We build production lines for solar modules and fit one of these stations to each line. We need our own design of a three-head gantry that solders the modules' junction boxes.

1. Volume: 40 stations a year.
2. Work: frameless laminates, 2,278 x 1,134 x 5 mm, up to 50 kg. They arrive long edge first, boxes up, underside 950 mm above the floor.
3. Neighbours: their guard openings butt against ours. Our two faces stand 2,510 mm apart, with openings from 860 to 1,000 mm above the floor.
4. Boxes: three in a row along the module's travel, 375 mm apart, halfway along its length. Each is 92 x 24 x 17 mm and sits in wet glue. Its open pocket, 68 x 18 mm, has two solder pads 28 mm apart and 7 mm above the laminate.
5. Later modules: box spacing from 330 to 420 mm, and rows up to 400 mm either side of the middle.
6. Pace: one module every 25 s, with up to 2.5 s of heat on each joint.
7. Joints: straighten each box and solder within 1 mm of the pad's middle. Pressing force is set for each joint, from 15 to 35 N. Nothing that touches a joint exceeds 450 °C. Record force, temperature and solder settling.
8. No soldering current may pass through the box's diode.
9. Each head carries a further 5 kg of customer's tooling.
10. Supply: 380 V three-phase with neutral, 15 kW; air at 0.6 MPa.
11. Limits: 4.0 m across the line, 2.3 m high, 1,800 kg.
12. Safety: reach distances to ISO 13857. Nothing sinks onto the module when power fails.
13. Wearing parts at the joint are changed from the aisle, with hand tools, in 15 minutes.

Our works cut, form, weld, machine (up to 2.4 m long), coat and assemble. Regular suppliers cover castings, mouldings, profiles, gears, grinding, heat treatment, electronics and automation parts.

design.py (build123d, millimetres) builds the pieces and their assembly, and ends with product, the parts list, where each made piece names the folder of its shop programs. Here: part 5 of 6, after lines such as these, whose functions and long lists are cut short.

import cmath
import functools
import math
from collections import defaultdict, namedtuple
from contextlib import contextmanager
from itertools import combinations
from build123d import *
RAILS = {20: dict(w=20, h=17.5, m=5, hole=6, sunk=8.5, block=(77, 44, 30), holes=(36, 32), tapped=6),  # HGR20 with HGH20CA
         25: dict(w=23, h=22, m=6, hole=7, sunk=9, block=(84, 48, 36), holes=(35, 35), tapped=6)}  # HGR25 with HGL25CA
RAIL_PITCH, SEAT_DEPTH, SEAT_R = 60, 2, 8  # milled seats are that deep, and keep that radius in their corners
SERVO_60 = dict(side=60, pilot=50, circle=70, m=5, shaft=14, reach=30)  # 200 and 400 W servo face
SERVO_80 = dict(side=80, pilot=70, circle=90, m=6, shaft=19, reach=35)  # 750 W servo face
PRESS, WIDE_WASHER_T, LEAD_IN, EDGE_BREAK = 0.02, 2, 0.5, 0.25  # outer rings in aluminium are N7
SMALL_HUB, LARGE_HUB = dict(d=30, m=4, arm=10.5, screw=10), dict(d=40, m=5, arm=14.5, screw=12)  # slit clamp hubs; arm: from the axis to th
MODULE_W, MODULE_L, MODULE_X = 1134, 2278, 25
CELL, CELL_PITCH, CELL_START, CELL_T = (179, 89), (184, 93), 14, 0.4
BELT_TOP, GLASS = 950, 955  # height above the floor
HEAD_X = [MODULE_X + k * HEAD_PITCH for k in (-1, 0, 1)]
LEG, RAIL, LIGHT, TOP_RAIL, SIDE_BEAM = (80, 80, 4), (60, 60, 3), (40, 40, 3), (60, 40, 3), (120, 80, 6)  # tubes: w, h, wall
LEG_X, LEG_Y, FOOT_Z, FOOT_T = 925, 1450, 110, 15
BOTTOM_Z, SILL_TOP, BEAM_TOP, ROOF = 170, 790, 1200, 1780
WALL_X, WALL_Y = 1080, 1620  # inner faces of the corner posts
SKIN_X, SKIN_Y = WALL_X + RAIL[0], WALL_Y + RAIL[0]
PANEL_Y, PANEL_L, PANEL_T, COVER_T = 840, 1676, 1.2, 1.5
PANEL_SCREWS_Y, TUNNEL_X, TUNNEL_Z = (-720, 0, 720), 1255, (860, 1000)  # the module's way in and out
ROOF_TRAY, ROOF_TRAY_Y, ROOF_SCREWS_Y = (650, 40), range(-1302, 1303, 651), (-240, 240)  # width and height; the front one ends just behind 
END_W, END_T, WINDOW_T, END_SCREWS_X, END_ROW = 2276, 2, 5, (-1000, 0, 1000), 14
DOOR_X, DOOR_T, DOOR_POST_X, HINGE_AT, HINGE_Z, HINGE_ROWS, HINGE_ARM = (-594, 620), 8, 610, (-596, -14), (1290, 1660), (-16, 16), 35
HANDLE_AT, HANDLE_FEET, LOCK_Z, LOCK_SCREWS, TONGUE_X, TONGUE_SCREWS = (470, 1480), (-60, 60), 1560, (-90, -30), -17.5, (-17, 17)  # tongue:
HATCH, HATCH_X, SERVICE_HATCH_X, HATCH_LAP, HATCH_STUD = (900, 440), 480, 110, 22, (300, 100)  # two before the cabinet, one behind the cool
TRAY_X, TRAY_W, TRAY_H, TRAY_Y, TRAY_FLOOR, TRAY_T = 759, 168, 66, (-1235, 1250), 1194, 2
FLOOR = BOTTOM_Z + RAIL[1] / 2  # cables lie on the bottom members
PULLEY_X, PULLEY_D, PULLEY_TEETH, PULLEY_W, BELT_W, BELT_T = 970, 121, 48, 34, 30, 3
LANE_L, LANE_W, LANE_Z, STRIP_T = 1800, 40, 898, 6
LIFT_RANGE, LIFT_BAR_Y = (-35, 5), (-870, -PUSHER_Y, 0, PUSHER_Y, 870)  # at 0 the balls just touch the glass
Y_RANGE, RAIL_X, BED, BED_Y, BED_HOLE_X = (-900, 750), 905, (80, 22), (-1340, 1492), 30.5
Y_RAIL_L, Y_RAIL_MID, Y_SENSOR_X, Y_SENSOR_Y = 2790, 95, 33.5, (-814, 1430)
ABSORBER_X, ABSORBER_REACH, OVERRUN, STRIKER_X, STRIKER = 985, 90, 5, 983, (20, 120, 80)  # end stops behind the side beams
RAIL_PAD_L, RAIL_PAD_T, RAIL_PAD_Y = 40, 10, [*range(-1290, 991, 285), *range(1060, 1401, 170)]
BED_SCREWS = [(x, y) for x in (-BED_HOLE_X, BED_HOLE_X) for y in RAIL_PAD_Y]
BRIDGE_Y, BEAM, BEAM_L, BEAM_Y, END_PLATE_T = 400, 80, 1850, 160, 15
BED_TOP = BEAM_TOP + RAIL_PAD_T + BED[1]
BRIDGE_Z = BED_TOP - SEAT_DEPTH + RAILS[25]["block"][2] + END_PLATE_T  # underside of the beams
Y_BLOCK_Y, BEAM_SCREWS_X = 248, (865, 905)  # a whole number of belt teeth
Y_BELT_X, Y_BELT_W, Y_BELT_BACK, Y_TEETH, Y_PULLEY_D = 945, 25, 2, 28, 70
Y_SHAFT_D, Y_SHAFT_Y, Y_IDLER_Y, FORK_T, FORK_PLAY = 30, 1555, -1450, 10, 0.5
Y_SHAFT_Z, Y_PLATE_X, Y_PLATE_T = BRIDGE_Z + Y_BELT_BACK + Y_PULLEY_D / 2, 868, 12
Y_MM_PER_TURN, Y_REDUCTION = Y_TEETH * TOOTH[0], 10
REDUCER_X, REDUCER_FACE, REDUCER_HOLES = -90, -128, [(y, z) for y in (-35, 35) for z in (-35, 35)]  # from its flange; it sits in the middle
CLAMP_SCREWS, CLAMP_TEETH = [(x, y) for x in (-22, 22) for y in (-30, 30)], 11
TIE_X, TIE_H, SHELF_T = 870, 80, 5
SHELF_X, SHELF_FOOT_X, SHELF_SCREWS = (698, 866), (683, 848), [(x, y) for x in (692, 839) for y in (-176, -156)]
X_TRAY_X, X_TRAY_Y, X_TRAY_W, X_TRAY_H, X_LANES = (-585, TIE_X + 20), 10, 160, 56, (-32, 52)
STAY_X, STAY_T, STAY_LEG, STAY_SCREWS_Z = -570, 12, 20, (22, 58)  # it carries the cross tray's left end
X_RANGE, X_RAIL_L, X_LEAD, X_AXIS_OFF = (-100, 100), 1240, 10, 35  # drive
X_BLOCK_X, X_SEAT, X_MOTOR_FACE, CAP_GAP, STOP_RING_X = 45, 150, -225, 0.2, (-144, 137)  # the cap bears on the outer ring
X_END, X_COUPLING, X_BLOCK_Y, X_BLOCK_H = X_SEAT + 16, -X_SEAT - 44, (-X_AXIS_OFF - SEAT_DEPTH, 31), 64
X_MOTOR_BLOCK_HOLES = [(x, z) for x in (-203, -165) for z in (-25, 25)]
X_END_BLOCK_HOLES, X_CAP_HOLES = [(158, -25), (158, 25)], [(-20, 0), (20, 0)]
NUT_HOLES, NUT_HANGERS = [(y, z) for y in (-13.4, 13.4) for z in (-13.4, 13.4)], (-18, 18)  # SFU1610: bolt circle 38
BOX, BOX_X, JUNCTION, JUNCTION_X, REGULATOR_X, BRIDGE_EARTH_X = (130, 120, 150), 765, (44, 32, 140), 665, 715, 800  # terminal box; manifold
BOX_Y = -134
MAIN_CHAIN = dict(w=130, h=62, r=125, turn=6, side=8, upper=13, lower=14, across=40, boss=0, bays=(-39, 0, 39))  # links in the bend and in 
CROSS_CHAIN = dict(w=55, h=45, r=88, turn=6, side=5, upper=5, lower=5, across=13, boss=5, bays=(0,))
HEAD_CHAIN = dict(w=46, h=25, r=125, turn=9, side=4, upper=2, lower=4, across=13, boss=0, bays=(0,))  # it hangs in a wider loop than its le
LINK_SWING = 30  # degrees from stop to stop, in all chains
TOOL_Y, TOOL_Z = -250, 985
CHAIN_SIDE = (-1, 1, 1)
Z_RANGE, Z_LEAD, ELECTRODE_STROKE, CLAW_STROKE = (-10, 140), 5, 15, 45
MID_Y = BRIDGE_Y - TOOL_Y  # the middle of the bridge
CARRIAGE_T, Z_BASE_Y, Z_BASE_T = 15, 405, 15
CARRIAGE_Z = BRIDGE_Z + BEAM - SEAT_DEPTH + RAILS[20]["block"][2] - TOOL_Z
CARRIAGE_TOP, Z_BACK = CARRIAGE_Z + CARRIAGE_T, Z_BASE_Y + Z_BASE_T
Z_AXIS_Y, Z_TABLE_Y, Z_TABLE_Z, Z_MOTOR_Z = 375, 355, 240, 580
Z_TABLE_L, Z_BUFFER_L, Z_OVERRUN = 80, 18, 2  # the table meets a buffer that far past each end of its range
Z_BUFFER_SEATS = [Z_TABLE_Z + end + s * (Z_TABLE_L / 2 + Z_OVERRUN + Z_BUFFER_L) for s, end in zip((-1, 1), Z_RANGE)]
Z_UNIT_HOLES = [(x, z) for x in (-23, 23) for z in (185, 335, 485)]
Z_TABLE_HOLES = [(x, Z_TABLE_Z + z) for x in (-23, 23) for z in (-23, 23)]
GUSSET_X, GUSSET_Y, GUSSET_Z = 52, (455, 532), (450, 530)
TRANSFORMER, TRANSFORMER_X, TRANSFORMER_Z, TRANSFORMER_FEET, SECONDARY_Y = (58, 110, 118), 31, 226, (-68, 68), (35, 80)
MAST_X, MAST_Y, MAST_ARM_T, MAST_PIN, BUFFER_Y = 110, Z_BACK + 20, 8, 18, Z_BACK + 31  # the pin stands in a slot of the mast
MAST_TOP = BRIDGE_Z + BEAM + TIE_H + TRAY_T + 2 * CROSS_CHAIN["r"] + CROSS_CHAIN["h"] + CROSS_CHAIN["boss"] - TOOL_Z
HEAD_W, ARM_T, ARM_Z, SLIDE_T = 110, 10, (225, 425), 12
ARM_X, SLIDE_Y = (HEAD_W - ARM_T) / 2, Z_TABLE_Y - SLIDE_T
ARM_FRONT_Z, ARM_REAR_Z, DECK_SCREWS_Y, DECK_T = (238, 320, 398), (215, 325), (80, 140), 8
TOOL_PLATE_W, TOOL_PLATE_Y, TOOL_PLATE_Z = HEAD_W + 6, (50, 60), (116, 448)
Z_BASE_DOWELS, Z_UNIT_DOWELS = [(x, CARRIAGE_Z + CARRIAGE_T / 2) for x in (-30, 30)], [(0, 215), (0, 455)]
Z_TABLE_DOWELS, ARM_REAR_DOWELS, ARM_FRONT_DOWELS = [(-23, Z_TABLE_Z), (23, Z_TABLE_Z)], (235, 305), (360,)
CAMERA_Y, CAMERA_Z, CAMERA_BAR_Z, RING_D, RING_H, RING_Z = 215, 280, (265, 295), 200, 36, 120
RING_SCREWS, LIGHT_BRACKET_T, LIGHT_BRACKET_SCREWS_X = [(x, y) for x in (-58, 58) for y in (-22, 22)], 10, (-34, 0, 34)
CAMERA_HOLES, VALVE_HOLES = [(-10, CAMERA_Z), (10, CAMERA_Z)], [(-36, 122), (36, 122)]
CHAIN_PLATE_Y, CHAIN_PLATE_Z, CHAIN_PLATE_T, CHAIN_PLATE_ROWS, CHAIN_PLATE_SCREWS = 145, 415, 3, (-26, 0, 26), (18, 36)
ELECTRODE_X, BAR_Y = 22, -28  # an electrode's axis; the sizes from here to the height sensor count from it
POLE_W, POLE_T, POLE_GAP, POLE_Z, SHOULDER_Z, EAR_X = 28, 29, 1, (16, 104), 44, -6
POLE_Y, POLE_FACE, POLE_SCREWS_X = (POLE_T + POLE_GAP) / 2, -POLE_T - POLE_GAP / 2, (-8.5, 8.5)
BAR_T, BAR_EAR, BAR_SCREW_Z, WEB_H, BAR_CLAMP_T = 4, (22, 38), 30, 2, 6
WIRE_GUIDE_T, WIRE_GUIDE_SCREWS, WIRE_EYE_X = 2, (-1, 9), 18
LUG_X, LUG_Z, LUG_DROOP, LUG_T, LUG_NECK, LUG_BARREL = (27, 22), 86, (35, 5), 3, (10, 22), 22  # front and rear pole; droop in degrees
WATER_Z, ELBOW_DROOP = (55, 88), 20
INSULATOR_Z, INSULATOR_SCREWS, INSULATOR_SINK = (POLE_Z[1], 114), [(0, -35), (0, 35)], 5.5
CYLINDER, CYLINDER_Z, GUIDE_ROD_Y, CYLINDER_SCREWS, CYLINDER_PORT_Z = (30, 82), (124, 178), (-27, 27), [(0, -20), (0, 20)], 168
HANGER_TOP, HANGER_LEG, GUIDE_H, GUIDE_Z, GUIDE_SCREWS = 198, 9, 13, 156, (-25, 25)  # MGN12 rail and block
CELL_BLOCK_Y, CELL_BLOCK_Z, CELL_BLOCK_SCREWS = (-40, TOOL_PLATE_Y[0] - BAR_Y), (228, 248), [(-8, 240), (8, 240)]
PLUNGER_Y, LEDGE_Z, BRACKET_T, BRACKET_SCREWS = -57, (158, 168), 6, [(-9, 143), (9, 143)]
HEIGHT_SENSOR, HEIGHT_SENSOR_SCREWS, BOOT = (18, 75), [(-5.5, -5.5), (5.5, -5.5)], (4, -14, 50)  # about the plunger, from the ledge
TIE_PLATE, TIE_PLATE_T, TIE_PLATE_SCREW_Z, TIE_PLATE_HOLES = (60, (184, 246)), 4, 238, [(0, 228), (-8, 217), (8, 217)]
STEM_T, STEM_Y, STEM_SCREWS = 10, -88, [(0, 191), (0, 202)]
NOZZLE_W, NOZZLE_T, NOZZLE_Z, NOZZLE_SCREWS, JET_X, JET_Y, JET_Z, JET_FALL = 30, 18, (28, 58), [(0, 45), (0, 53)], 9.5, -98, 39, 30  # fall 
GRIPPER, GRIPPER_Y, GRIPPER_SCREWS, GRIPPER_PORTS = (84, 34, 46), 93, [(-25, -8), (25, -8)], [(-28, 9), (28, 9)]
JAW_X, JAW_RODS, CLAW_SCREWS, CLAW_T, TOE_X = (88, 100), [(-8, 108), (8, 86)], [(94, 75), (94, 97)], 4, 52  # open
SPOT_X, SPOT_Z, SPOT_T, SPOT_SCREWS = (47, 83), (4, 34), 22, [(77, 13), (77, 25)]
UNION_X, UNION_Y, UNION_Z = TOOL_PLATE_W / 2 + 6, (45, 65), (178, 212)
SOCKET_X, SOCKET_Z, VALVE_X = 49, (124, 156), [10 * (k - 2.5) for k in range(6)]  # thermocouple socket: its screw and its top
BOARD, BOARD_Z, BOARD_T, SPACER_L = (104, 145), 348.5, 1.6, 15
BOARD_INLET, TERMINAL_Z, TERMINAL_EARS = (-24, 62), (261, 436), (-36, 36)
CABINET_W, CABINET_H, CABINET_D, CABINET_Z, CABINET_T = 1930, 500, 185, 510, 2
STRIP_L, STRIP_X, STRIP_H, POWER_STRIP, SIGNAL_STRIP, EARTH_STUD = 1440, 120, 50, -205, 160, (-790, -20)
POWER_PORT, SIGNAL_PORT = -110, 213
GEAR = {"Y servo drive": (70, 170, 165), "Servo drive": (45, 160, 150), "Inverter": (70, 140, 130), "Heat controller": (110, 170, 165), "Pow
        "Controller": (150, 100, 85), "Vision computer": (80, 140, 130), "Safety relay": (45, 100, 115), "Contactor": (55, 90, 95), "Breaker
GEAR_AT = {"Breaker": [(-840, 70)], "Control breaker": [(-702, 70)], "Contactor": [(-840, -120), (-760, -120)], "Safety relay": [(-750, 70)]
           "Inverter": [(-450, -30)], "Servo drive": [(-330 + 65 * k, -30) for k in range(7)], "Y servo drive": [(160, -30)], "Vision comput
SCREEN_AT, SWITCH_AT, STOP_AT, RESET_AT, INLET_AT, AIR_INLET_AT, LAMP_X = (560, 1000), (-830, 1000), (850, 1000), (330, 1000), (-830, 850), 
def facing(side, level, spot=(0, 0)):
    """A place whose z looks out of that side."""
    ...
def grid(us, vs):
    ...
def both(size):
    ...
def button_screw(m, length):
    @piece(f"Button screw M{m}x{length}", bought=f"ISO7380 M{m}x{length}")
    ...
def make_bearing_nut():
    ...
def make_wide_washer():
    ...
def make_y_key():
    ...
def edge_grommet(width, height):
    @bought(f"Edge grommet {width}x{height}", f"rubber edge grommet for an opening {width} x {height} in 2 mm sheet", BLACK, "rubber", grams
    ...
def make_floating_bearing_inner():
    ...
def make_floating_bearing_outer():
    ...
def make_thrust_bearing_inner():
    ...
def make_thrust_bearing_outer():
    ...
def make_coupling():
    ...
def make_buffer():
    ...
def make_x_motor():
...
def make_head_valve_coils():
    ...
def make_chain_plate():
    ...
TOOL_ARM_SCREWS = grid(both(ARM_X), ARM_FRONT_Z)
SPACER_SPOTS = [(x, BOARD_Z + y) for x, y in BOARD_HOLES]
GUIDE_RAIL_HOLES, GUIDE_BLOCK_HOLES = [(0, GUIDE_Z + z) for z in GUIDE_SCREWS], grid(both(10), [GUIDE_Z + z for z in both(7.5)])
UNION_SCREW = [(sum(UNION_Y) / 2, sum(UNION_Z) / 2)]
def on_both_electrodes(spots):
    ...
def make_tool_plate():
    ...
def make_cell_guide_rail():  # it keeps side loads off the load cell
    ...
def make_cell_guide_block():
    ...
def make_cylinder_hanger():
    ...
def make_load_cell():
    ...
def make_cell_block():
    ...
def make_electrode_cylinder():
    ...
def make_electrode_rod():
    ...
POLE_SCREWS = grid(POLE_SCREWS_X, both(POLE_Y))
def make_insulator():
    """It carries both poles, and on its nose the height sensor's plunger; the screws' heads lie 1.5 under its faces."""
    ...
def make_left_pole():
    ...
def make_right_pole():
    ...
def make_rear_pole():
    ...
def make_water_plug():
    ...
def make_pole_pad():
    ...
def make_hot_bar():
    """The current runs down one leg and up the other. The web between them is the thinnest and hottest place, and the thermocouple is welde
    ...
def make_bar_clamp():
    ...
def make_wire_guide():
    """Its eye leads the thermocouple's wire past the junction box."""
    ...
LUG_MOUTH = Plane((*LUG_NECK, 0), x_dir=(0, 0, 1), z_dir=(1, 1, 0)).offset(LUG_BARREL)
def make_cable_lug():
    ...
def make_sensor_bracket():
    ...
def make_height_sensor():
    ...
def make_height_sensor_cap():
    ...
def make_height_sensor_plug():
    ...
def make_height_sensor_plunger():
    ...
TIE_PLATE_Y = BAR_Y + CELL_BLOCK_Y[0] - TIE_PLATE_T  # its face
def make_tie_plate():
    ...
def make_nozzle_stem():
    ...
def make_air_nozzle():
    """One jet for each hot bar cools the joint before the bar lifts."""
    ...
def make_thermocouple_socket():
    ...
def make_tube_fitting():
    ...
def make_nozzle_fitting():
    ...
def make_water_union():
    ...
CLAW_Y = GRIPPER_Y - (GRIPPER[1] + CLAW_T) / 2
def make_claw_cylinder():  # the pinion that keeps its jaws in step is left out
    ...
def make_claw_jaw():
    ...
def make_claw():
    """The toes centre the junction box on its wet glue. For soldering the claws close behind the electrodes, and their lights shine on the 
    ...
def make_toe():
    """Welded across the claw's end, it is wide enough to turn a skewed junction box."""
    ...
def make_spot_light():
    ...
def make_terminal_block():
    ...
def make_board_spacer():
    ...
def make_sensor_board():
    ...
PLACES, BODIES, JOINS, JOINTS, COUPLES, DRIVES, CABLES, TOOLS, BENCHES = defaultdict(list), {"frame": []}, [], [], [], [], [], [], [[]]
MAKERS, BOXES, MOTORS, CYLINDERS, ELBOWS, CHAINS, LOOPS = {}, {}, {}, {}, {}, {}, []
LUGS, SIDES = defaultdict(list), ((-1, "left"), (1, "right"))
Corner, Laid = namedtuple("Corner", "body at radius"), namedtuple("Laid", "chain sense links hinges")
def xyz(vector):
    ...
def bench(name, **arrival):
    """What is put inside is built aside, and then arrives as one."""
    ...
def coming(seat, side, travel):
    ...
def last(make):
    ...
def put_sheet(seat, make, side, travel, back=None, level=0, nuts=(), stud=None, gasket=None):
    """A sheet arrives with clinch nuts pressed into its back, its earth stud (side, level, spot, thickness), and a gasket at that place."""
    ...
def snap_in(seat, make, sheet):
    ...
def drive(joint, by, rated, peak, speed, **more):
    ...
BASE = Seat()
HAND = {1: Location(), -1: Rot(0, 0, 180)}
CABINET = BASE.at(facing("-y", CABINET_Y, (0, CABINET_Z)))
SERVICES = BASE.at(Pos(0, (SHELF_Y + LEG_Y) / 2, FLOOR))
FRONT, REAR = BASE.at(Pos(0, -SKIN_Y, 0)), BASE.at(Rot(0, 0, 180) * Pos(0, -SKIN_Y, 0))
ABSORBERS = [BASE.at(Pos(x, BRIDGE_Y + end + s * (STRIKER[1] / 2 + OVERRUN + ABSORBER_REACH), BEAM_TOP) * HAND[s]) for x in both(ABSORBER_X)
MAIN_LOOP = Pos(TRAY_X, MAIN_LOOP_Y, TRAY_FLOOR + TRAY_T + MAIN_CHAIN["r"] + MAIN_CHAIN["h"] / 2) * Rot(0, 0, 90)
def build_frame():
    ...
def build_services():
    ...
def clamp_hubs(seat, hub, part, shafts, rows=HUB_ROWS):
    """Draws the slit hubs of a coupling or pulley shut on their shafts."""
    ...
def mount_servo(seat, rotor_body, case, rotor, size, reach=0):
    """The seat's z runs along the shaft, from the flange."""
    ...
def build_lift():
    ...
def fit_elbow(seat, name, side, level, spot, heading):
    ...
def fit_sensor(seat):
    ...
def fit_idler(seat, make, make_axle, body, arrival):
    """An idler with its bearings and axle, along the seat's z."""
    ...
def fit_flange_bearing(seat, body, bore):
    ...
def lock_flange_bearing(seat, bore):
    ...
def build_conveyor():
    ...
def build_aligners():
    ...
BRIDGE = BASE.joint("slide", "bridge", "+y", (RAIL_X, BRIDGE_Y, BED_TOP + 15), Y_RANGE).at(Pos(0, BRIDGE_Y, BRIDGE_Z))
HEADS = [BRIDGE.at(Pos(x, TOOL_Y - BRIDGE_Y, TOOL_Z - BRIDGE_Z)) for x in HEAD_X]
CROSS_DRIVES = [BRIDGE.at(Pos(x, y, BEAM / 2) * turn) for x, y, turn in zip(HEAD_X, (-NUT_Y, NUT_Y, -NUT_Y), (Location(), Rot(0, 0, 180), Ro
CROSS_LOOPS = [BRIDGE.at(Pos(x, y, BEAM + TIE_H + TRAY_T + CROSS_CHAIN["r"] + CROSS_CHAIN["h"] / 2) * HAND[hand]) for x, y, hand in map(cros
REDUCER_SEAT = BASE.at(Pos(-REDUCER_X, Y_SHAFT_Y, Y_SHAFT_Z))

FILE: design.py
def build_y_guides():
    for x in both(RAIL_X):
        bed = BASE.at(Pos(x, 0, BED_TOP))
        BASE.fasten(make_rail_pad, "+z", BEAM_TOP, grid([x], RAIL_PAD_Y), 40)
        for make in (make_rail_bed, make_rear_rail_bed):
            bed.put(make, "+z", Pos(0, 0, -BED[1] / 2), 60)
        bed.screw(6, 40, "+z", 0, BED_SCREWS)  # the left bed is lined up by laser, the right one by running the bridge along
        seat = bed.at(Pos(0, 0, -SEAT_DEPTH))
        seat.put(make_y_rail, "+z", Pos(0, Y_RAIL_MID, 0) * Rot(0, 0, 90), 60)
        seat.screw(6, 25, "+z", RAILS[25]["h"] - RAILS[25]["sunk"], [(0, Y_RAIL_MID + y) for y in Y_RAIL_SCREWS])
        for y in (BRIDGE_Y + Y_BLOCK_Y, BRIDGE_Y - Y_BLOCK_Y):
            seat.on("bridge").put(make_y_rail_block, "-y", Pos(0, y, 0) * Rot(0, 0, 90), [[0, Y_RAIL_MID - Y_RAIL_L / 2 - 45 - y, 0], [0, 0, 200]])
        for y in Y_SENSOR_Y if x < 0 else ():
            fit_sensor(bed.at(Pos(-Y_SENSOR_X, y, 0)))
    for seat in ABSORBERS:
        seat.put(make_shock_absorber, "+y", facing("+y", 0), ABSORBER_REACH + 10)


def build_y_drive():
    shaft = BASE.joint("hinge", "Y shaft", "+x", (0, Y_SHAFT_Y, Y_SHAFT_Z)).at(Pos(0, Y_SHAFT_Y, Y_SHAFT_Z))
    rotor = REDUCER_SEAT.joint("hinge", "Y rotor", "+z", (REDUCER_X, 0, REDUCER_FACE)).at(Pos(REDUCER_X, 0, 0))
    with bench("Y gear unit", **coming(BASE, "-x", 150)):
        REDUCER_SEAT.put(make_y_reducer, "+z")
        gears = rotor.put(make_y_reducer_input), REDUCER_SEAT.on("Y shaft").put(make_y_reducer_output)
        motor = mount_servo(rotor.on("frame").at(Pos(0, 0, REDUCER_FACE) * Rot(0, 0, -90)), "Y rotor", make_y_motor, make_y_motor_rotor, SERVO_80)
        clamp_hubs(rotor, LARGE_HUB, gears[0], motor[1:], [REDUCER_HUB_Z])
    REDUCER_SEAT.screw(6, 25, "+x", Y_PLATE_T, REDUCER_HOLES)
    keyed = shaft.at(Plane((0, 0, 0), x_dir=(0, 1, 0), z_dir=(0, 0, -1)).location)  # its y runs along +x, and the keys look down
    with bench("Y shaft", **coming(BASE, "-x", 2100)):
        keyed.put(make_y_shaft, "+z")
        keyed.put(make_y_key, "+z", Pos(0, Y_KEYS[1], 0), 20)
    for side in ("+z", "-y"):
        REDUCER_SEAT.on("Y shaft").lock(5, 5, side, Y_SHAFT_D / 2, (REDUCER_LOCK_X, 0))
    for s, name in ((-1, "left Y idler"), (1, "right Y idler")):
        outward = shaft.at(Plane((0, 0, 0), x_dir=(0, s, 0), z_dir=(s, 0, 0)).location)
        bearing, wheel = outward.at(Pos(0, 0, Y_PLATE_X + Y_PLATE_T)), outward.at(Pos(0, 0, Y_BELT_X))
        fit_flange_bearing(bearing.on("frame").at(Rot(0, 0, 90 * s)), "Y shaft", Y_SHAFT_D)
        lock_flange_bearing(bearing.at(Rot(0, 0, 90 * s)), Y_SHAFT_D)
        keyed.put(make_y_key, "+z", Pos(0, Y_KEYS[1 + s], 0), 20)
        pulley = wheel.put(make_y_pulley, "+z", travel=80)
        for side in ("+y", "+x"):
            wheel.lock(8, 12, side, Y_SHAFT_D / 2, (0, PULLEY_W / 2 + 9), 25)
        fork = BASE.at(Pos(s * Y_BELT_X, Y_IDLER_Y, Y_SHAFT_Z))
        idler = fit_idler(fork.at(facing("+x", 0)), make_y_idler, make_idler_axle, name, coming(BASE, "+z", 100))
        for side in ("-x", "+x"):
            fork.screw(8, 20, side, int(side[0] + "1") * (LANE_W / 2 + FORK_T), [(0, 0)], button_screw)
        for x in both((LANE_W + FORK_T) / 2):
            fork.lock(6, 30, "+y", 4, (x, 0), 40)
        belt = BASE.put(make_y_belt, "wound", Pos(s * Y_BELT_X, Y_BELT_MID, Y_SHAFT_Z) * Rot(0, 0, -90))
        COUPLES.append({"follows": name, "drive": "Y shaft", "between": [idler, pulley], "belt": belt})
        side = BRIDGE.at(HAND[s] * Pos(Y_BELT_X, 0, 0))
        for y in both(Y_BLOCK_Y):
            clamp = side.at(Pos(0, y, 0)).put(make_belt_clamp, "+z", travel=20)
            side.at(Pos(0, y, 0)).washed_screw(5, 30, "+z", 16, CLAMP_SCREWS)
    # Both belts pull the bridge, each by two clamps; the couple names one of the four
    COUPLES.insert(0, {"follows": "Y shaft", "drive": "bridge", "ratio": 360 / Y_MM_PER_TURN, "between": [pulley, clamp], "belt": belt})
    COUPLES.insert(1, {"follows": "Y rotor", "drive": "Y shaft", "ratio": Y_REDUCTION, "between": list(gears), "unit": True})
    drive("bridge", motor, 630, 1900, 1000, brake=True)


def build_cross_drive(k):
    seat, name = CROSS_DRIVES[k], f"X{k + 1}"
    screw = seat.joint("hinge", name + " screw", "+x")
    carriage = HEADS[k].joint("slide", name, "+x", (0, MID_Y, CARRIAGE_Z), X_RANGE)  # the controller keeps neighbours 275 apart
    along, coupling = facing("+x", 0), screw.at(Plane((X_COUPLING, 0, 0), x_dir=(0, 0, -1), z_dir=(-1, 0, 0)).location)
    with bench(name + " drive", **coming(seat, "+y", 150)):
        unit = screw.put(make_x_ball_screw, "+z"), seat.on(name).put(make_x_ball_nut)
        carriage.put(make_nut_bracket, "+x" if k == 0 else "-x", Pos(0, MID_Y + seat.place.position.Y - BRIDGE_Y, BRIDGE_Z + BEAM / 2 - TOOL_Z), 200)
        seat.on(name).screw(5, 20, "-x", -20, NUT_HOLES)
        for side, x in zip(("-x", "+x"), STOP_RING_X):
            JOINS.append([screw.put(make_stop_ring, side, Pos(x, 0, 0) * along, 70), unit[0], "press"])
        with bench(name + " motor block", **coming(seat, "-x", 80)):
            seat.put(make_x_motor_block, "+z")
            seat.put(make_thrust_bearing_outer, "+x", Pos(-X_SEAT - 16, 0, 0) * along, 30)
            screw.put(make_thrust_bearing_inner, None, Pos(-X_SEAT - 16, 0, 0) * along)
            seat.put(make_bearing_cap, "+x", Pos(-X_SEAT, 0, 0), 20)
            seat.screw(4, 12, "+x", 4 - X_SEAT, X_CAP_HOLES)
        screw.put(make_bearing_nut, "-x", Pos(-X_SEAT - 22, 0, 0) * along, 80)
        coupling.put(make_coupling, "+z", travel=80)
        motor = mount_servo(seat.at(Plane((X_MOTOR_FACE, 0, 0), x_dir=(0, 0, -1), z_dir=(1, 0, 0)).location), name + " screw", make_x_motor, make_x_motor_rotor, SERVO_60)
        clamp_hubs(coupling, SMALL_HUB, last(make_coupling), (unit[0], motor[1]))
        JOINS.append([screw.put(make_floating_bearing_inner, "+x", Pos(X_SEAT, 0, 0) * along, 30), unit[0], "press"])
        seat.put(make_floating_bearing_outer, None, Pos(X_SEAT, 0, 0) * along)
        seat.put(make_x_end_block, "+x", travel=40)
    seat.screw(6, 80, "+y", X_BLOCK_Y[1], X_MOTOR_BLOCK_HOLES + X_END_BLOCK_HOLES)
    COUPLES.append({"follows": name + " screw", "drive": name, "ratio": (-1 if k == 0 else 1) * 360 / X_LEAD, "between": list(unit), "unit": True})
    drive(name, motor, 360, 1070, 500)

def build_bridge():
    with bench("bridge", **coming(BASE, "+z", 700)):
        for y, make, hand, drives in ((-BEAM_Y, make_front_beam, 1, (0, 2)), (BEAM_Y, make_rear_beam, -1, (1,))):
            with bench(make.name.lower(), **coming(BASE, "+z", 200)):
                BRIDGE.put(make, "+z", Pos(0, y, BEAM / 2) * HAND[hand])
                top = BRIDGE.at(Pos(MODULE_X, y, BEAM - SEAT_DEPTH))
                top.put(make_x_rail, "+z", travel=50)
                top.screw(5, 20, "+z", RAILS[20]["h"] - RAILS[20]["sunk"], grid(X_RAIL_SCREWS, [0]))
                for k, dx in grid(range(3), both(X_BLOCK_X)):
                    x = HEAD_X[k] + dx - MODULE_X
                    top.on(f"X{k + 1}").put(make_x_rail_block, "+x", Pos(x, 0, 0), BEAM_L / 2 + 50 - x)
                for k in drives:
                    build_cross_drive(k)
                if hand < 0:
                    BRIDGE.put(make_tray_stay, "-y", Pos(STAY_X, 0, 0), 40)
                    BRIDGE.screw(6, 30, "-y", y - BEAM / 2 - STAY_LEG, grid([STAY_X], STAY_SCREWS_Z))
            for s in both(1) if hand > 0 else ():
                BRIDGE.at(HAND[s]).put(make_bridge_end_plate, "-z", Pos(RAIL_X, 0, 0), 50)
        for number, s in enumerate(both(1), 1):
            BRIDGE.at(HAND[s] * Pos(RAIL_X, 0, 0)).screw(8, 25, "-z", -END_PLATE_T, END_PLATE_BEAM_SCREWS)
            BRIDGE.at(HAND[s] * Pos(RAIL_X, 0, 0)).dowel(8, 24, "-z", -END_PLATE_T, END_PLATE_DOWELS, f"Bridge end plate-{number}")
            BRIDGE.at(HAND[s]).put(make_striker, "-z", Pos(STRIKER_X, 0, -END_PLATE_T), 30)
            BRIDGE.at(HAND[s] * Pos(RAIL_X, 0, 0)).screw(8, 30, "+z", 0, STRIKER_SCREWS)
    for s in both(1):
        BRIDGE.at(HAND[s] * Pos(RAIL_X, 0, 0)).screw(6, 14, "+z", -6.5, END_PLATE_BLOCK_SCREWS)


def build_carriage(k):
    seat, hand = HEADS[k].on(f"X{k + 1}"), CHAIN_SIDE[k]
    with bench(f"carriage {k + 1}", **coming(BASE, "+z", 400)):
        plate = seat.put(make_carriage_plate, "+z")
        seat.dowel(6, 20, "-y", Z_BACK - 10, Z_BASE_DOWELS, plate)
        seat.dowel(8, 16, "+z", CARRIAGE_TOP + 8, [(hand * (MAST_X - MAST_PIN), MAST_Y)], plate)
        for x in both(GUSSET_X):
            seat.put(make_gusset, "+z", Pos(x, 0, 0), 40)
        seat.screw(5, 25, "-z", CARRIAGE_Z, grid(both(GUSSET_X), GUSSET_Y))
        seat.put(make_mast, "+z", Pos(hand * MAST_X, MAST_Y, 0), 40)
        seat.screw(8, 30, "-z", CARRIAGE_Z, [(hand * MAST_X, MAST_Y)])
        if k != 1:  # the outer carriages meet the middle one on a buffer
            side = "-x" if hand > 0 else "+x"
            seat.put(make_buffer, side, facing(side, -hand * (MAST_X + 20), (BUFFER_Y, CARRIAGE_Z + CARRIAGE_T / 2)), 20)
    seat.screw(5, 20, "+z", CARRIAGE_TOP, CARRIAGE_BLOCK_SCREWS)
    seat.screw(6, 25, "+z", CARRIAGE_TOP, [(0, MID_Y + (NUT_Y if k == 1 else -NUT_Y) + y) for y in NUT_HANGERS])


def build_holder(slide, name, hand):
    """Poles, hot bar, insulator and lugs."""
    outward, inward = ("+x", "-x")[::hand]
    pole_copy = slide.put(make_right_pole if hand > 0 else make_left_pole, "+z", Pos(0, -POLE_Y, 0))
    slide.put(make_water_plug, "+z", Pos(0, -POLE_Y, POLE_Z[1] - 0.5), 20)
    JOINS.append([pole_copy, slide.put(make_pole_pad, "+y", travel=20), "glue"])
    slide.put(make_rear_pole, "+y", Pos(0, POLE_Y, 0) * HAND[hand], 20)
    slide.put(make_insulator, "+z", travel=20)
    slide.screw(4, 12, "+z", INSULATOR_Z[1] - INSULATOR_SINK, POLE_SCREWS)
    slide.put(make_hot_bar, inward, Pos(hand * (EAR_X - BAR_T / 2), 0, 0), 20)
    for y in both(POLE_Y):
        slide.put(make_bar_clamp, inward, Pos(hand * (EAR_X - BAR_T - BAR_CLAMP_T / 2), y, 0), 20)
    slide.screw(5, 30, outward, hand * POLE_W / 2, grid(both(POLE_Y), [BAR_SCREW_Z]))
    for x, y, droop in reversed(list(zip(LUG_X, both(POLE_Y), LUG_DROOP))):
        lug = slide.at(Pos(hand * x, y, LUG_Z) * Rot(-droop, 0, 0) * Rot(0, 90 - 90 * hand, 0))
        lug.put(make_cable_lug, "+x", travel=40)
        lug.washed_screw(8, 16, "+x", LUG_T, [(0, 0)])
        LUGS[name].append(lug.at(LUG_MOUTH.location))


def build_electrode(head, name, hand, toward):
    """The cylinder hangs from a load cell; toward: the side from which the water comes."""
    seat, wall = head.at(Pos(hand * ELECTRODE_X, BAR_Y, 0)), CELL_BLOCK_Y[1]
    slide, droop = seat.joint("slide", name, "-z", (0, 0, 150), (0, ELECTRODE_STROKE)), math.radians(ELBOW_DROOP)
    seat.put(make_cell_guide_rail, "-y", travel=30)
    seat.put(make_cell_guide_block)
    seat.screw(3, 8, "-y", wall - 3.5, GUIDE_RAIL_HOLES)
    seat.put(make_cylinder_hanger, "-y", travel=30)
    seat.screw(3, 12, "-y", wall - GUIDE_H - HANGER_LEG, GUIDE_BLOCK_HOLES)
    with bench(name, **coming(seat, "-z", 100)):
        build_holder(slide, name, hand)
        drive(name, (seat.put(make_electrode_cylinder, "+z", HAND[hand], 30), slide.put(make_electrode_rod)), 40, 65, 100)
        slide.screw(4, 12, "-z", INSULATOR_Z[0] + INSULATOR_SINK, INSULATOR_SCREWS)
        fit_elbow(seat, name + " air", "+x" if hand > 0 else "-x", hand * CYLINDER[0] / 2, (0, CYLINDER_PORT_Z), (0, -3, 1) if hand == toward else (0, 0, 1))
    seat.screw(5, 30, "+z", HANGER_TOP, CYLINDER_SCREWS)
    seat.put(make_load_cell, "+z", travel=20)
    seat.put(make_cell_block, "-y", travel=130)
    seat.screw(5, 20, "+y", TOOL_PLATE_Y[1] - BAR_Y, CELL_BLOCK_SCREWS)
    seat.screw(5, 25, "+z", CELL_BLOCK_Z[1], [(0, 0)])
    guide = slide.at(Pos(0, POLE_FACE - WIRE_GUIDE_T / 2, BAR_SCREW_Z) * Rot(0, 90 - 90 * hand, 0))
    guide.put(make_wire_guide, "-y", travel=20)
    guide.screw(3, 8, "-y", -WIRE_GUIDE_T / 2, grid(WIRE_GUIDE_SCREWS, [0]))
    slide.put(make_tube_fitting, "-y", facing("-y", POLE_FACE, (0, WATER_Z[0])), 20)
    fit_elbow(slide, name + " water", "-y", POLE_FACE, (0, WATER_Z[1]), (toward * math.cos(droop), 0, -math.sin(droop)))


def fit_height_sensor(head, name, hand):
    seat = head.at(Pos(hand * ELECTRODE_X, BAR_Y, 0))
    ledge = seat.at(Pos(0, PLUNGER_Y, LEDGE_Z[1]))
    with bench(name + " sensor", path=[[0, 0, 10], [0, -80, 0]]):
        seat.put(make_sensor_bracket, "+z")
        ledge.put(make_height_sensor, "+z", travel=80)
        ledge.put(make_height_sensor_cap)
        ledge.put(make_height_sensor_plug)
        ledge.on(name).put(make_height_sensor_plunger)
        ledge.screw(3, 16, "-z", LEDGE_Z[0] - LEDGE_Z[1], HEIGHT_SENSOR_SCREWS)
    seat.screw(4, 12, "-y", -CYLINDER[1] / 2 - BRACKET_T, BRACKET_SCREWS)


def build_claws(head, k):
    seat, top = head.at(Pos(0, GRIPPER_Y, 0)), RING_Z + LIGHT_BRACKET_T
    case = seat.put(make_claw_cylinder, "-z", travel=40)
    jaws = {s: seat.joint("slide", f"{side} claw {k + 1}", "-x" if s > 0 else "+x", (s * GRIPPER[0] / 2, 0, CLAW_SCREWS[1][1]), (0, CLAW_STROKE)) for s, side in SIDES}
    for s, jaw in jaws.items():
        drive(jaw.body, (case, jaw.put(make_claw_jaw, None, HAND[s])), 20, 31, 150)
    seat.screw(5, 16, "+z", top, GRIPPER_SCREWS)
    for s, jaw in jaws.items():
        claw = jaw.at(Pos(0, CLAW_Y - GRIPPER_Y, 0))
        with bench(jaw.body + " plate", **coming(claw, "-y", 40)):
            plate = claw.put(make_claw, "+z", HAND[s])
            JOINS.append([claw.put(make_toe, "-x" if s > 0 else "+x", HAND[s], 20), plate, "weld"])
        claw.put(make_spot_light, "+y", Pos(0, (CLAW_T + SPOT_T) / 2, 0) * HAND[s], 30)
        claw.screw(4, 12, "-y", -CLAW_T / 2, [(s * x, z) for x, z in CLAW_SCREWS + SPOT_SCREWS])


def head_loop(k):
    return HEADS[k].at(Plane((CHAIN_SIDE[k] * MAST_X, *HEAD_LOOP), x_dir=(0, 0, 1), z_dir=(0, -1, 0)).location)


def build_head(k):
    name, hand = f"Z{k + 1}", CHAIN_SIDE[k]
    carriage = HEADS[k].on(f"X{k + 1}")
    head = carriage.joint("slide", name, "+z", (0, Z_AXIS_Y, Z_TABLE_Z), Z_RANGE)
    screw = carriage.joint("hinge", name + " screw", "+z", (0, Z_AXIS_Y, Z_MOTOR_Z))
    coupling = screw.at(Pos(0, Z_AXIS_Y, Z_MOTOR_Z - 31))
    with bench(name + " unit", **coming(BASE, "-y", 300)):
        carriage.dowel(6, 20, "-y", Z_BASE_Y - 8, Z_UNIT_DOWELS, carriage.put(make_z_base, "+z"))
        for s in both(1):
            seat = carriage.at(Pos(s * TRANSFORMER_X, 0, TRANSFORMER_Z) * Rot(0, 90 - 90 * s, 0))
            seat.put(make_heat_transformer, "+y", travel=40)
            seat.screw(5, 16, "+y", Z_BACK + 5, grid([0], TRANSFORMER_FEET))
        rail = carriage.put(make_z_slide_rail, "-y", travel=80)
        unit = screw.put(make_z_ball_screw), head.put(make_z_slide_block)
        for z in (Z_BUFFER_SEATS[0], Z_BUFFER_SEATS[1] - Z_BUFFER_L):
            JOINS.append([carriage.put(make_z_slide_buffer, None, Pos(0, 0, z)), rail, "glue"])
        carriage.screw(6, 16, "-y", Z_BASE_Y - 3.5, Z_UNIT_HOLES)
        coupling.put(make_coupling, "+z", travel=70)
        motor = mount_servo(carriage.at(Pos(0, Z_AXIS_Y, Z_MOTOR_Z) * Rot(0, 180, 0)), name + " screw", make_braked_motor, make_braked_motor_rotor, SERVO_60)
        clamp_hubs(coupling, SMALL_HUB, last(make_coupling), (unit[0], motor[1]))
    carriage.screw(6, 25, "-y", Z_BASE_Y, CARRIAGE_EDGE_SCREWS)
    carriage.screw(5, 25, "-y", Z_BASE_Y, grid(both(GUSSET_X), GUSSET_Z))
    COUPLES.append({"follows": name + " screw", "drive": name, "ratio": -360 / Z_LEAD, "between": list(unit), "unit": True})
    drive(name, motor, 1400, 4200, 250, brake=True)

    with bench(name + " arms", **coming(BASE, "-y", 150)):
        head.put(make_slide_plate, "+z")
        for x in both(ARM_X):
            head.put(make_head_arm, "-y", Pos(x, 0, 0), 40)
        head.screw(5, 20, "+y", Z_TABLE_Y, grid(both(ARM_X), ARM_REAR_Z))
        head.dowel(5, 20, "+y", Z_TABLE_Y, grid(both(ARM_X), ARM_REAR_DOWELS), last(make_slide_plate))
        plate = head.at(Pos(0, CHAIN_PLATE_Y, CHAIN_PLATE_Z) * Rot(0, 90 - 90 * hand, 0))
        plate.put(make_chain_plate, "+x", travel=40)
        plate.screw(5, 10, "+x", ARM_X + ARM_T / 2 + CHAIN_PLATE_T, grid(CHAIN_PLATE_SCREWS, [0]))
    head.screw(6, 20, "-y", SLIDE_Y, Z_TABLE_HOLES)
    head.dowel(6, 20, "-y", SLIDE_Y, Z_TABLE_DOWELS, last(make_slide_plate))
    with bench(name + " camera", **coming(BASE, "+z", 250)):
        head.put(make_camera_bar, "+z")
        head.put(make_camera, "-y", travel=40)
        head.screw(3, 16, "+y", CAMERA_BAR_Y[1], CAMERA_HOLES)
    for side in ("-x", "+x"):
        head.screw(5, 20, side, int(side[0] + "1") * HEAD_W / 2, CAMERA_BAR_SCREWS)
    deck = head.at(Pos(0, 0, ARM_Z[1]))
    deck.put(make_valve_deck, "+z", travel=40)
    deck.screw(5, 16, "+z", DECK_T, grid(both(ARM_X), DECK_SCREWS_Y))
    deck.put(make_head_valves, "+z", Pos(0, 0, DECK_T), 40)
    deck.put(make_head_valve_coils, None, Pos(0, 0, DECK_T))
    deck.screw(4, 16, "+z", DECK_T + 8, VALVE_HOLES)

    front = head.at(facing("-y", TOOL_PLATE_Y[0]))
    with bench(name + " tool", **coming(BASE, "-y", 320)):
        head.put(make_tool_plate, "+z")
        with bench(name + " lights", **coming(BASE, "+y", 60)):
            ring_seat = head.at(Pos(0, CAMERA_Y, RING_Z))
            head.put(make_light_bracket, "+z")
            build_claws(head, k)
            ring_seat.put(make_ring_light, "-z", travel=40)
            ring_seat.screw(5, 16, "+z", LIGHT_BRACKET_T, RING_SCREWS)
        head.screw(5, 20, "-y", TOOL_PLATE_Y[0], LIGHT_BRACKET_SCREWS)
        head.put(make_thermocouple_socket, "-y", Pos(hand * SOCKET_X, 0, 0), 30)
        head.screw(4, 12, "-y", TOOL_PLATE_Y[0] - 3, [(hand * SOCKET_X, SOCKET_Z[0])])
        outward = "+x" if hand > 0 else "-x"
        head.put(make_water_union, outward, Pos(hand * UNION_X, 0, 0), 30)
        head.screw(4, 20, outward, hand * (UNION_X + 6), UNION_SCREW)
        for z in TERMINAL_Z:
            front.put(make_terminal_block, "+z", Pos(0, z, 0), 40)
            front.screw(4, 12, "+z", 3, grid(TERMINAL_EARS, [z]))
        for s, side in SIDES[::-hand]:
            build_electrode(head, f"{side} electrode {k + 1}", s, hand)
        with bench(name + " nozzle", **coming(BASE, "-y", 60)):
            head.put(make_tie_plate, "+z")
            head.put(make_nozzle_stem, "-y", travel=20)
            head.screw(4, 12, "+y", TIE_PLATE_Y + TIE_PLATE_T, STEM_SCREWS)
            head.put(make_air_nozzle, "-y", travel=20)
            head.screw(3, 25, "-y", STEM_Y - NOZZLE_T, NOZZLE_SCREWS)
            head.fasten(make_nozzle_fitting, "+z", NOZZLE_Z[1], grid(both(JET_X), [JET_Y]), 30)
        head.screw(4, 12, "-y", TIE_PLATE_Y, on_both_electrodes([(0, TIE_PLATE_SCREW_Z)]))
        for s, side in SIDES:
            fit_height_sensor(head, f"{side} electrode {k + 1}", s)
        front.fasten(make_board_spacer, "+z", 0, SPACER_SPOTS, 20)
    head.screw(5, 20, "-y", TOOL_PLATE_Y[0], TOOL_ARM_SCREWS)
    head.dowel(5, 20, "-y", TOOL_PLATE_Y[0], grid(both(ARM_X), ARM_FRONT_DOWELS), last(make_tool_plate))
    front.put(make_sensor_board, "+z", Pos(0, BOARD_Z, SPACER_L), 60)
    front.screw(3, 8, "+z", SPACER_L + BOARD_T, SPACER_SPOTS)
    TOOLS.append({"on": f"Tool plate-{k + 1}", "at": head.point(0, TOOL_PLATE_Y[0], TOOL_PLATE_Z[0]), "payload_kg": 5})


def link_place(a, b):
    """A link from pin a to pin b."""
    run = b - a
    return Plane((a.real, 0, a.imag), x_dir=(run.real, 0, run.imag), z_dir=(run.imag, 0, -run.real)).location


def anchor_chain(seat, chain, make, length):
    first = chain_pins(chain)[0]
    seat.put(make, "+z", link_place(first + link_pitch(chain), first), 40)
    seat.screw(4, length, "+z", 3 - chain["r"] - chain["h"] / 2, fixed_end(chain))


def lay_chain(seat, chain, axis, travel, make_link, make_end, sense=1):
    """Each link that passes through the bend as the axis travels is a body on a hinge. sense: of the axis along the seat's x."""
    pins, bends, pitch = chain_pins(chain), chain_bends(chain), link_pitch(chain)
    bent = [n for end in travel for n, bend in enumerate(chain_bends(chain, sense * end)) if bend]
    closing = max(bent) if chain is MAIN_CHAIN else len(pins) - 1  # the short chains are hinged right up to their moving ends
    links, hinges, carrier = [seat.at(link_place(pins[0] + pitch, pins[0]))], {}, seat
    for n, (a, b) in enumerate(zip(pins, pins[1:] + [pins[-1] + pitch])):
        if n == closing:
            LOOPS.append({"between": [carrier.body, axis], "at": seat.point(a.real, 0, a.imag), "axis": seat.way("+y")})
            carrier = seat.on(axis)
        elif min(bent) <= n < closing:
            hinges[n] = f"{axis} link {n + 1}"
            carrier = carrier.joint("hinge", hinges[n], "+y", (a.real, 0, a.imag), (-bends[n], max(0, round(LINK_SWING - bends[n], 3))), limp=True)
        links.append(carrier.at(link_place(a, b)))
        links[-1].put(make_link if n < len(pins) - 1 else make_end, "threaded")
    CHAINS[axis] = Laid(chain, sense, links, hinges)


def build_chains():
    main = BASE.at(MAIN_LOOP)
    anchor_chain(main, MAIN_CHAIN, make_main_chain_fixed_end, 8)
    for s in both(1):
        tie = BRIDGE.at(Pos(s * TIE_X, 0, BEAM + TIE_H / 2))
        profile = tie.put(make_bridge_tie, "+z", travel=100)
        for hand in both(1):
            JOINS.append([tie.at(HAND[hand]).put(make_profile_cap, "-y", Pos(0, -BEAM_Y - BEAM / 2, 0), 20), profile, "press"])
        spots = grid([0], both(BEAM_Y))
        tie.fasten(make_wide_washer, "+z", TIE_H / 2, spots, 20)
        tie.screw(8, 100, "+z", TIE_H / 2 + WIDE_WASHER_T, spots)
    tray = BRIDGE.at(Pos(0, X_TRAY_Y, BEAM + TIE_H))
    snap_in(tray.at(facing("-y", TRAY_T - X_TRAY_W / 2, CROSS_PORT_AT)), edge_grommet(*CROSS_PORT), put_sheet(tray, make_cross_tray, "+z", 300, "-z", 0, CROSS_TRAY_NUTS))
    earth = BRIDGE.at(facing("-y", -BEAM_Y - BEAM / 2, (BRIDGE_EARTH_X, BEAM / 2)))
    earth.put(make_beam_earth_stud, "+z", Pos(0, 0, 13), 20)
    earth.put(make_earth_lug, "+z", travel=20)
    for x, length in ((STAY_X, 12), (TIE_X, 20)):
        BRIDGE.screw(6, length, "+z", BEAM + TIE_H + TRAY_T, grid([x], X_TRAY_SCREWS_Y))
    BRIDGE.put(make_chain_shelf, "+z", travel=[[0, 0, 5], [0, -100, 0]])
    BRIDGE.screw(6, 16, "+z", BEAM + SHELF_T, SHELF_SCREWS)
    for make, seat, ears, length in ((make_bridge_terminal_box, BRIDGE.at(Pos(BOX_X, BOX_Y, BEAM + SHELF_T)), BOX[0] / 2 + 8, 16),
                                     (make_bridge_manifold, BRIDGE.at(Pos(JUNCTION_X, -BEAM_Y, BEAM) * Rot(0, 0, 90)), JUNCTION[0] / 2 + 8, 12),
                                     (make_force_regulator, BRIDGE.at(facing("-y", -BEAM_Y - BEAM / 2, (REGULATOR_X, BEAM / 2))), 30, 12)):
        seat.put(make, "+z", travel=60)
        seat.screw(4, length, "+z", 3, grid(both(ears), [0]))
    for k in range(3):
        carriage, head = f"X{k + 1}", f"Z{k + 1}"
        loop = head_loop(k).on(carriage)
        anchor_chain(loop, HEAD_CHAIN, make_head_chain_fixed_end, 20)
        lay_chain(loop, HEAD_CHAIN, head, Z_RANGE, make_head_chain_link, make_head_chain_moving_end)
        loop.on(head).screw(4, 8, "+z", HEAD_CHAIN["r"] + HEAD_CHAIN["h"] / 2 + CHAIN_PLATE_T, moving_end(HEAD_CHAIN))
        anchor_chain(CROSS_LOOPS[k], CROSS_CHAIN, make_cross_chain_fixed_end, 8)
        lay_chain(CROSS_LOOPS[k], CROSS_CHAIN, carriage, X_RANGE, make_cross_chain_link, make_cross_chain_moving_end, CHAIN_SIDE[k])
        arm = HEADS[k].on(carriage).at(Pos(CHAIN_SIDE[k] * MAST_X, MAST_Y, MAST_TOP))
        with bench(f"mast arm {k + 1}", **coming(BASE, "+z", 40)):
            arm.dowel(8, 16, "-z", MAST_ARM_T - 16, [(0, MAST_PIN)], arm.put(make_mast_arm, "+z"))
        arm.screw(8, 20, "+z", MAST_ARM_T, [(0, 0)], button_screw)
        arm.screw(4, 16, "+z", MAST_ARM_T, mast_arm_screws(X_LANES[k % 2]))
    lay_chain(main, MAIN_CHAIN, "bridge", Y_RANGE, make_main_chain_link, make_main_chain_moving_end)
    main.on("bridge").screw(5, 10, "+z", MAIN_CHAIN["r"] - MAIN_CHAIN["h"] / 2 + 5, moving_end(MAIN_CHAIN))


def load_module():
    top = BASE.joint("slide", "module", "+z", (MODULE_X, 0, GLASS), (0, LIFT_RANGE[1])).at(Pos(MODULE_X, 0, GLASS))
    JOINTS[-1]["lifts_off"] = True
    with bench("module", path=[[0, 0, 24], [0, 10, 0], [2000, 0, 0]]):
        module = top.put(make_module, "+z")
        for column, hand in grid(range(6), (1, -1)):
            JOINS.append([top.put(make_cell_string, "+z", Pos((column - 2.5) * CELL_PITCH[0], 0, 0) * HAND[hand], 10), module, "glue"])
        for x in HEAD_X:
            JOINS.append([top.put(make_junction_box, "+z", Pos(x - MODULE_X, 0, 0), 30), module, "glue"])


def fit_door():
    lock = FRONT.at(Pos(LOCK_X, 0, LOCK_Z))
    lock.put(make_guard_lock, "-x", travel=60)
    lock.screw(5, 35, "-x", -23, grid([TOP_RAIL[1] / 2], LOCK_SCREWS), travel=120)
    door, hinges = FRONT.joint("hinge", "door", "-z", (*HINGE_AT, HINGE_Z[0]), (0, 180), holds_by="hand"), [Pos(*HINGE_AT, z) for z in HINGE_Z]
    with bench("door", **coming(BASE, "-y", 100)):
        door.put(make_door, "+z")
        for hinge in hinges:
            door.put(make_hinge_leaf, "-y", hinge, 30)
            FRONT.put(make_hinge_base, None, hinge)
        door.put(make_door_handle, "-y", Pos(HANDLE_AT[0], -DOOR_T, HANDLE_AT[1]), 30)
        door.screw(5, 16, "+y", 0, DOOR_INSIDE_SCREWS, button_screw)
        lock.on("door").put(make_lock_tongue, "+y", travel=30)
        door.screw(5, 16, "-y", -DOOR_T, DOOR_OUTSIDE_SCREWS, button_screw)
    for hinge in hinges:
        FRONT.at(hinge).screw(5, 20, "-y", 6, HINGE_SCREWS)

def fit_panels():
    """The tunnels for the module butt against those of the neighbouring stations of the line, which are left out"""
    for s, y in grid(both(1), both(PANEL_Y)):
        seat = BASE.at(HAND[s] * Pos(SKIN_X, y, 0))
        for make, rows in ((make_side_panel, UPPER_ROWS), (make_side_skirt, LOWER_ROWS)):
            seat.put(make, "+x", travel=200)
            seat.screw(5, 16, "+x", PANEL_T, grid(PANEL_SCREWS_Y, rows), button_screw)
    REAR.put(make_rear_wall, "-y", travel=100)
    REAR.screw(5, 16, "-y", -END_T, UPPER_SCREWS, button_screw)
    for s in both(1):
        FRONT.put(make_front_window, "-y", Pos(0, -WINDOW_T / 2, 0) * HAND[s], 100)
        FRONT.screw(5, 16, "-y", -WINDOW_T, [(s * x, z) for x, z in WINDOW_SCREWS], button_screw)
    fit_door()
    stop = (make_stop_button_case, STOP_AT, 44)
    for seat, sheet, nuts, devices, more in (
            (REAR, make_rear_panel, hatch_nuts(SERVICE_HATCH_X), (stop, (make_air_inlet, AIR_INLET_AT, 30)), {}),
            (FRONT, make_front_panel, hatch_nuts(*both(HATCH_X)), (stop, (make_reset_button, RESET_AT, 30), (make_main_switch, SWITCH_AT, 54), (make_supply_inlet, INLET_AT, 54), (make_touch_screen, SCREEN_AT, 148)),
             dict(stud=("+y", 0, EARTH_SPOT, END_T), gasket=Pos(0, 0, CABINET_Z)))):
        put_sheet(seat, sheet, "-y", 100, "+y", 0, nuts + [(at[0] + u, at[1]) for _, at, ears in devices for u in both(ears)], **more)
        seat.screw(5, 16, "-y", -END_T, LOWER_SCREWS, button_screw)
        for make, at, ears in devices:
            face = seat.at(facing("-y", -END_T, at))
            face.put(make, "+z", travel=40)
            if make is make_stop_button_case:
                face.put(make_stop_button)
            face.screw(4, 8, "+z", 3, grid(both(ears), [0]))
    for x in both(HATCH_X):
        cover = FRONT.at(Pos(x, -END_T, CABINET_Z))
        put_sheet(cover, make_cabinet_cover, "-y", 100, stud=("+y", 0, HATCH_STUD, COVER_T))
        cover.screw(4, 8, "-y", -COVER_T, HATCH_SCREWS)
    cover = REAR.at(Pos(SERVICE_HATCH_X, -END_T, CABINET_Z))
    cover.put(make_service_cover, "-y", travel=100)
    cover.screw(4, 8, "-y", -COVER_T, HATCH_SCREWS)
    for y in ROOF_TRAY_Y:
        tray = BASE.at(Pos(0, y, ROOF))
        tray.put(make_roof_tray, "+z", travel=100)
        tray.screw(5, 16, "+z", PANEL_T, ROOF_SCREWS, button_screw)
    lamp = BASE.at(Pos(LAMP_X, -WALL_Y - RAIL[0] / 2, ROOF))
    lamp.put(make_signal_tower, "+z", travel=40)
    lamp.screw(4, 16, "+z", 3, grid(both(26), [0]))


def build():
    build_frame()
    build_lift()
    build_services()
    build_conveyor()
    build_aligners()
    load_module()
    build_y_guides()
    build_bridge()
    build_y_drive()
    for k in range(3):
        build_carriage(k)
    for k in range(3):
        build_head(k)
    build_chains()
    fit_panels()
    wire()


def copies(name):
    part = MAKERS[name]()
    return [place * part for place in PLACES[name]]


def in_stages(show):
    """Cuts each move of a main axis into short stages, in which the links of its chain roll after it."""
    pose, stages = defaultdict(int), []
    for step in show:
        goal = step.get("move", {})
        rolling = {axis: laid for axis, laid in CHAINS.items() if goal.get(axis, pose[axis]) != pose[axis]}
        count = max([math.ceil(4 * abs(goal[axis] - pose[axis]) / link_pitch(laid.chain)) for axis, laid in rolling.items()], default=0)
        for n in range(1, count + 1):
            move = {joint: round(pose[joint] + (value - pose[joint]) * n / count, 3) for joint, value in goal.items()}
            for axis, (chain, sense, _, hinges) in rolling.items():
                drawn, now = chain_bends(chain), chain_bends(chain, sense * move[axis])
                move |= {hinge: round(now[k] - drawn[k], 3) for k, hinge in hinges.items()}
            share = (math.acos(1 - 2 * n / count) - math.acos(1 - 2 * (n - 1) / count)) / math.pi  # it speeds up and slows down smoothly
            stages.append({"move": move, "seconds": round(share * step["seconds"], 4), "steady": True})
        stages += [] if count else [step]
        pose |= goal
    return stages


# ================================================================ cables and tubes
POWER, SIGNAL, TRUNK, SLEEVE = "black rubber", "#26282c plastic", "#9aa0a6 plastic", "#dfe1e3 plastic"
SENSOR_LEAD = "#75767c plastic"
AIR, HOSE, WATER, EARTH, PLUS = "#1659c9 plastic", "#ddd58c plastic", "#6fa6e0 plastic", "#7fae2a plastic", "#c8401e plastic"
FREE = 999  # a corner that bends as widely as its legs allow
BEHIND, RISER_Y = -LEG_Y + 70, LEG_Y - 70  # where cables rise: outside the module's way
REGULATOR = BRIDGE.at(Pos(REGULATOR_X, -BEAM_Y - BEAM / 2 - 20, BEAM / 2))


def legs_of(corners):
    return [b.at - a.at for a, b in zip(corners, corners[1:])]


def stations_of(d, corners):
    """Straight legs between round corners, which bend at five diameters unless they name a radius; at radius 0 the cable is led through the corner itself."""
    # The ties and clips that hold cables to tubes, masts and chain ends are left off
    legs = legs_of(corners)
    ways = [leg.normalized() for leg in legs]
    halves = [math.radians(a.get_angle(b)) / 2 for a, b in zip(ways, ways[1:])]
    wanted = [0] + [min((5 * d if corner.radius is None else corner.radius) * math.tan(half), a.length, b.length) for corner, half, a, b in zip(corners[1:], halves, legs, legs[1:])] + [0]
    shares = [min(1, leg.length / max(a + b, 1e-9)) for leg, a, b in zip(legs, wanted, wanted[1:])]
    stations = [(corners[0].body, corners[0].at, ways[0])]
    for k, (corner, half, before, after) in enumerate(zip(corners[1:], halves, ways, ways[1:])):
        setback = wanted[k + 1] * min(shares[k:k + 2])
        bend = [(corner.at - before * setback, before), (corner.at + after * setback, after)] if setback else []
        if not setback or setback > 50 and half > 0.5:
            bend.insert(1, (corner.at + (after - before) * setback / (2 + 2 * math.cos(half)), (before + after).normalized()))
        stations += [(corner.body, *station) for station in bend]
    stations.append((corners[-1].body, corners[-1].at, ways[-1]))
    kept = stations[:1] + [here for here, ahead in zip(stations[1:], stations[2:]) if min((here[1] - other[1]).length for other in (ahead, stations[0])) > 2] + stations[-1:]
    return [[body, xyz(at), xyz(heading)] for body, at, heading in kept]


def loop(d, finish, *ways):
    """The cable is held along each of these ways, and hangs in a free loop from one to the next."""
    CABLES.append({"d": d, "finish": finish, "through": [station for corners in ways for station in stations_of(d, corners)]})


def cable(d, finish, *corners):
    loop(d, finish, corners)


def to_elbow(name, reach=6):
    mouth, z = ELBOW_MOUTH
    return [ELBOWS[name](mouth + reach, 0, z), ELBOWS[name](mouth, 0, z)]


def crossings(seat):
    """Where cables pass through the seat's plane: x, y and diameter."""
    plane, found = Plane(seat.place), []
    for line in CABLES:
        points = [plane.to_local_coords(Vector(at)) for _, at, _ in line["through"]]
        found += [(*xyz(a + (b - a) * a.Z / (a.Z - b.Z))[:2], line["d"]) for a, b in zip(points, points[1:]) if a.Z * b.Z < 0]
    return found


def beside(corners, offset):
    """The same way for a neighbour in the bundle, which starts that far aside."""
    ways, offset, shifted = [leg.normalized() for leg in legs_of(corners)], Vector(offset), []
    for corner, before, after in zip(corners, ways[:1] + ways, ways + ways[-1:]):
        mitre = offset - before * offset.dot(after) / (1 + before.dot(after))
        shifted.append(corner._replace(at=corner.at + mitre))
        offset = mitre - after * mitre.dot(after)
    return shifted


def through_chain(axis, across=0, outward=0):
    """From the mouth of the fixed end through the middle of each link to the moving end."""
    chain, _, links, _ = CHAINS[axis]
    pitch = link_pitch(chain)
    return [links[0](0, -across, -outward), *[link(pitch / 2, -across, -outward, 0) for link in links[1:-1]], links[-1](pitch / 2, -across, -outward)]


def to_motor(rotor_body, power, reach=45):
    """Into the power plug or the encoder plug."""
    z = 50 if power else 19
    return [MOTORS[rotor_body](0, reach, z), MOTORS[rotor_body](0, 0, z)]


def plug(name, k, end, aside=0):
    """The middle of a plug's top in the cabinet; end: 1 above, -1 below."""
    (x, y), (_, h, d) = GEAR_AT[name][k], GEAR[name]
    return x + aside, y + end * (h / 2 - 16), CABINET_T + d


def from_power_strip(x, lift=0):
    """Out of the strip's top and over into the entry plate above it."""
    top = CABINET_T + STRIP_H
    return [CABINET(x, POWER_STRIP, top), CABINET(x, POWER_STRIP, top + 70), CABINET(x, POWER_PORT + lift, top + 70), BASE(x, BEHIND, CABINET_Z + POWER_PORT + lift)]


def from_signal_strip(x, y=BEHIND):
    """The same way from the upper strip."""
    top = CABINET_T + STRIP_H
    return [CABINET(x, SIGNAL_STRIP, top), CABINET(x, SIGNAL_STRIP, top + 60), CABINET(x, SIGNAL_PORT, top + 60), BASE(x, y, CABINET_Z + SIGNAL_PORT)]


def on_floor(d, x, y, start_x=None, lift=0):
    """Down behind the cabinet and along the floor to y."""
    z = FLOOR + d / 2 + lift
    return [BASE(start_x or x, BEHIND, z), BASE(x, y, z)]
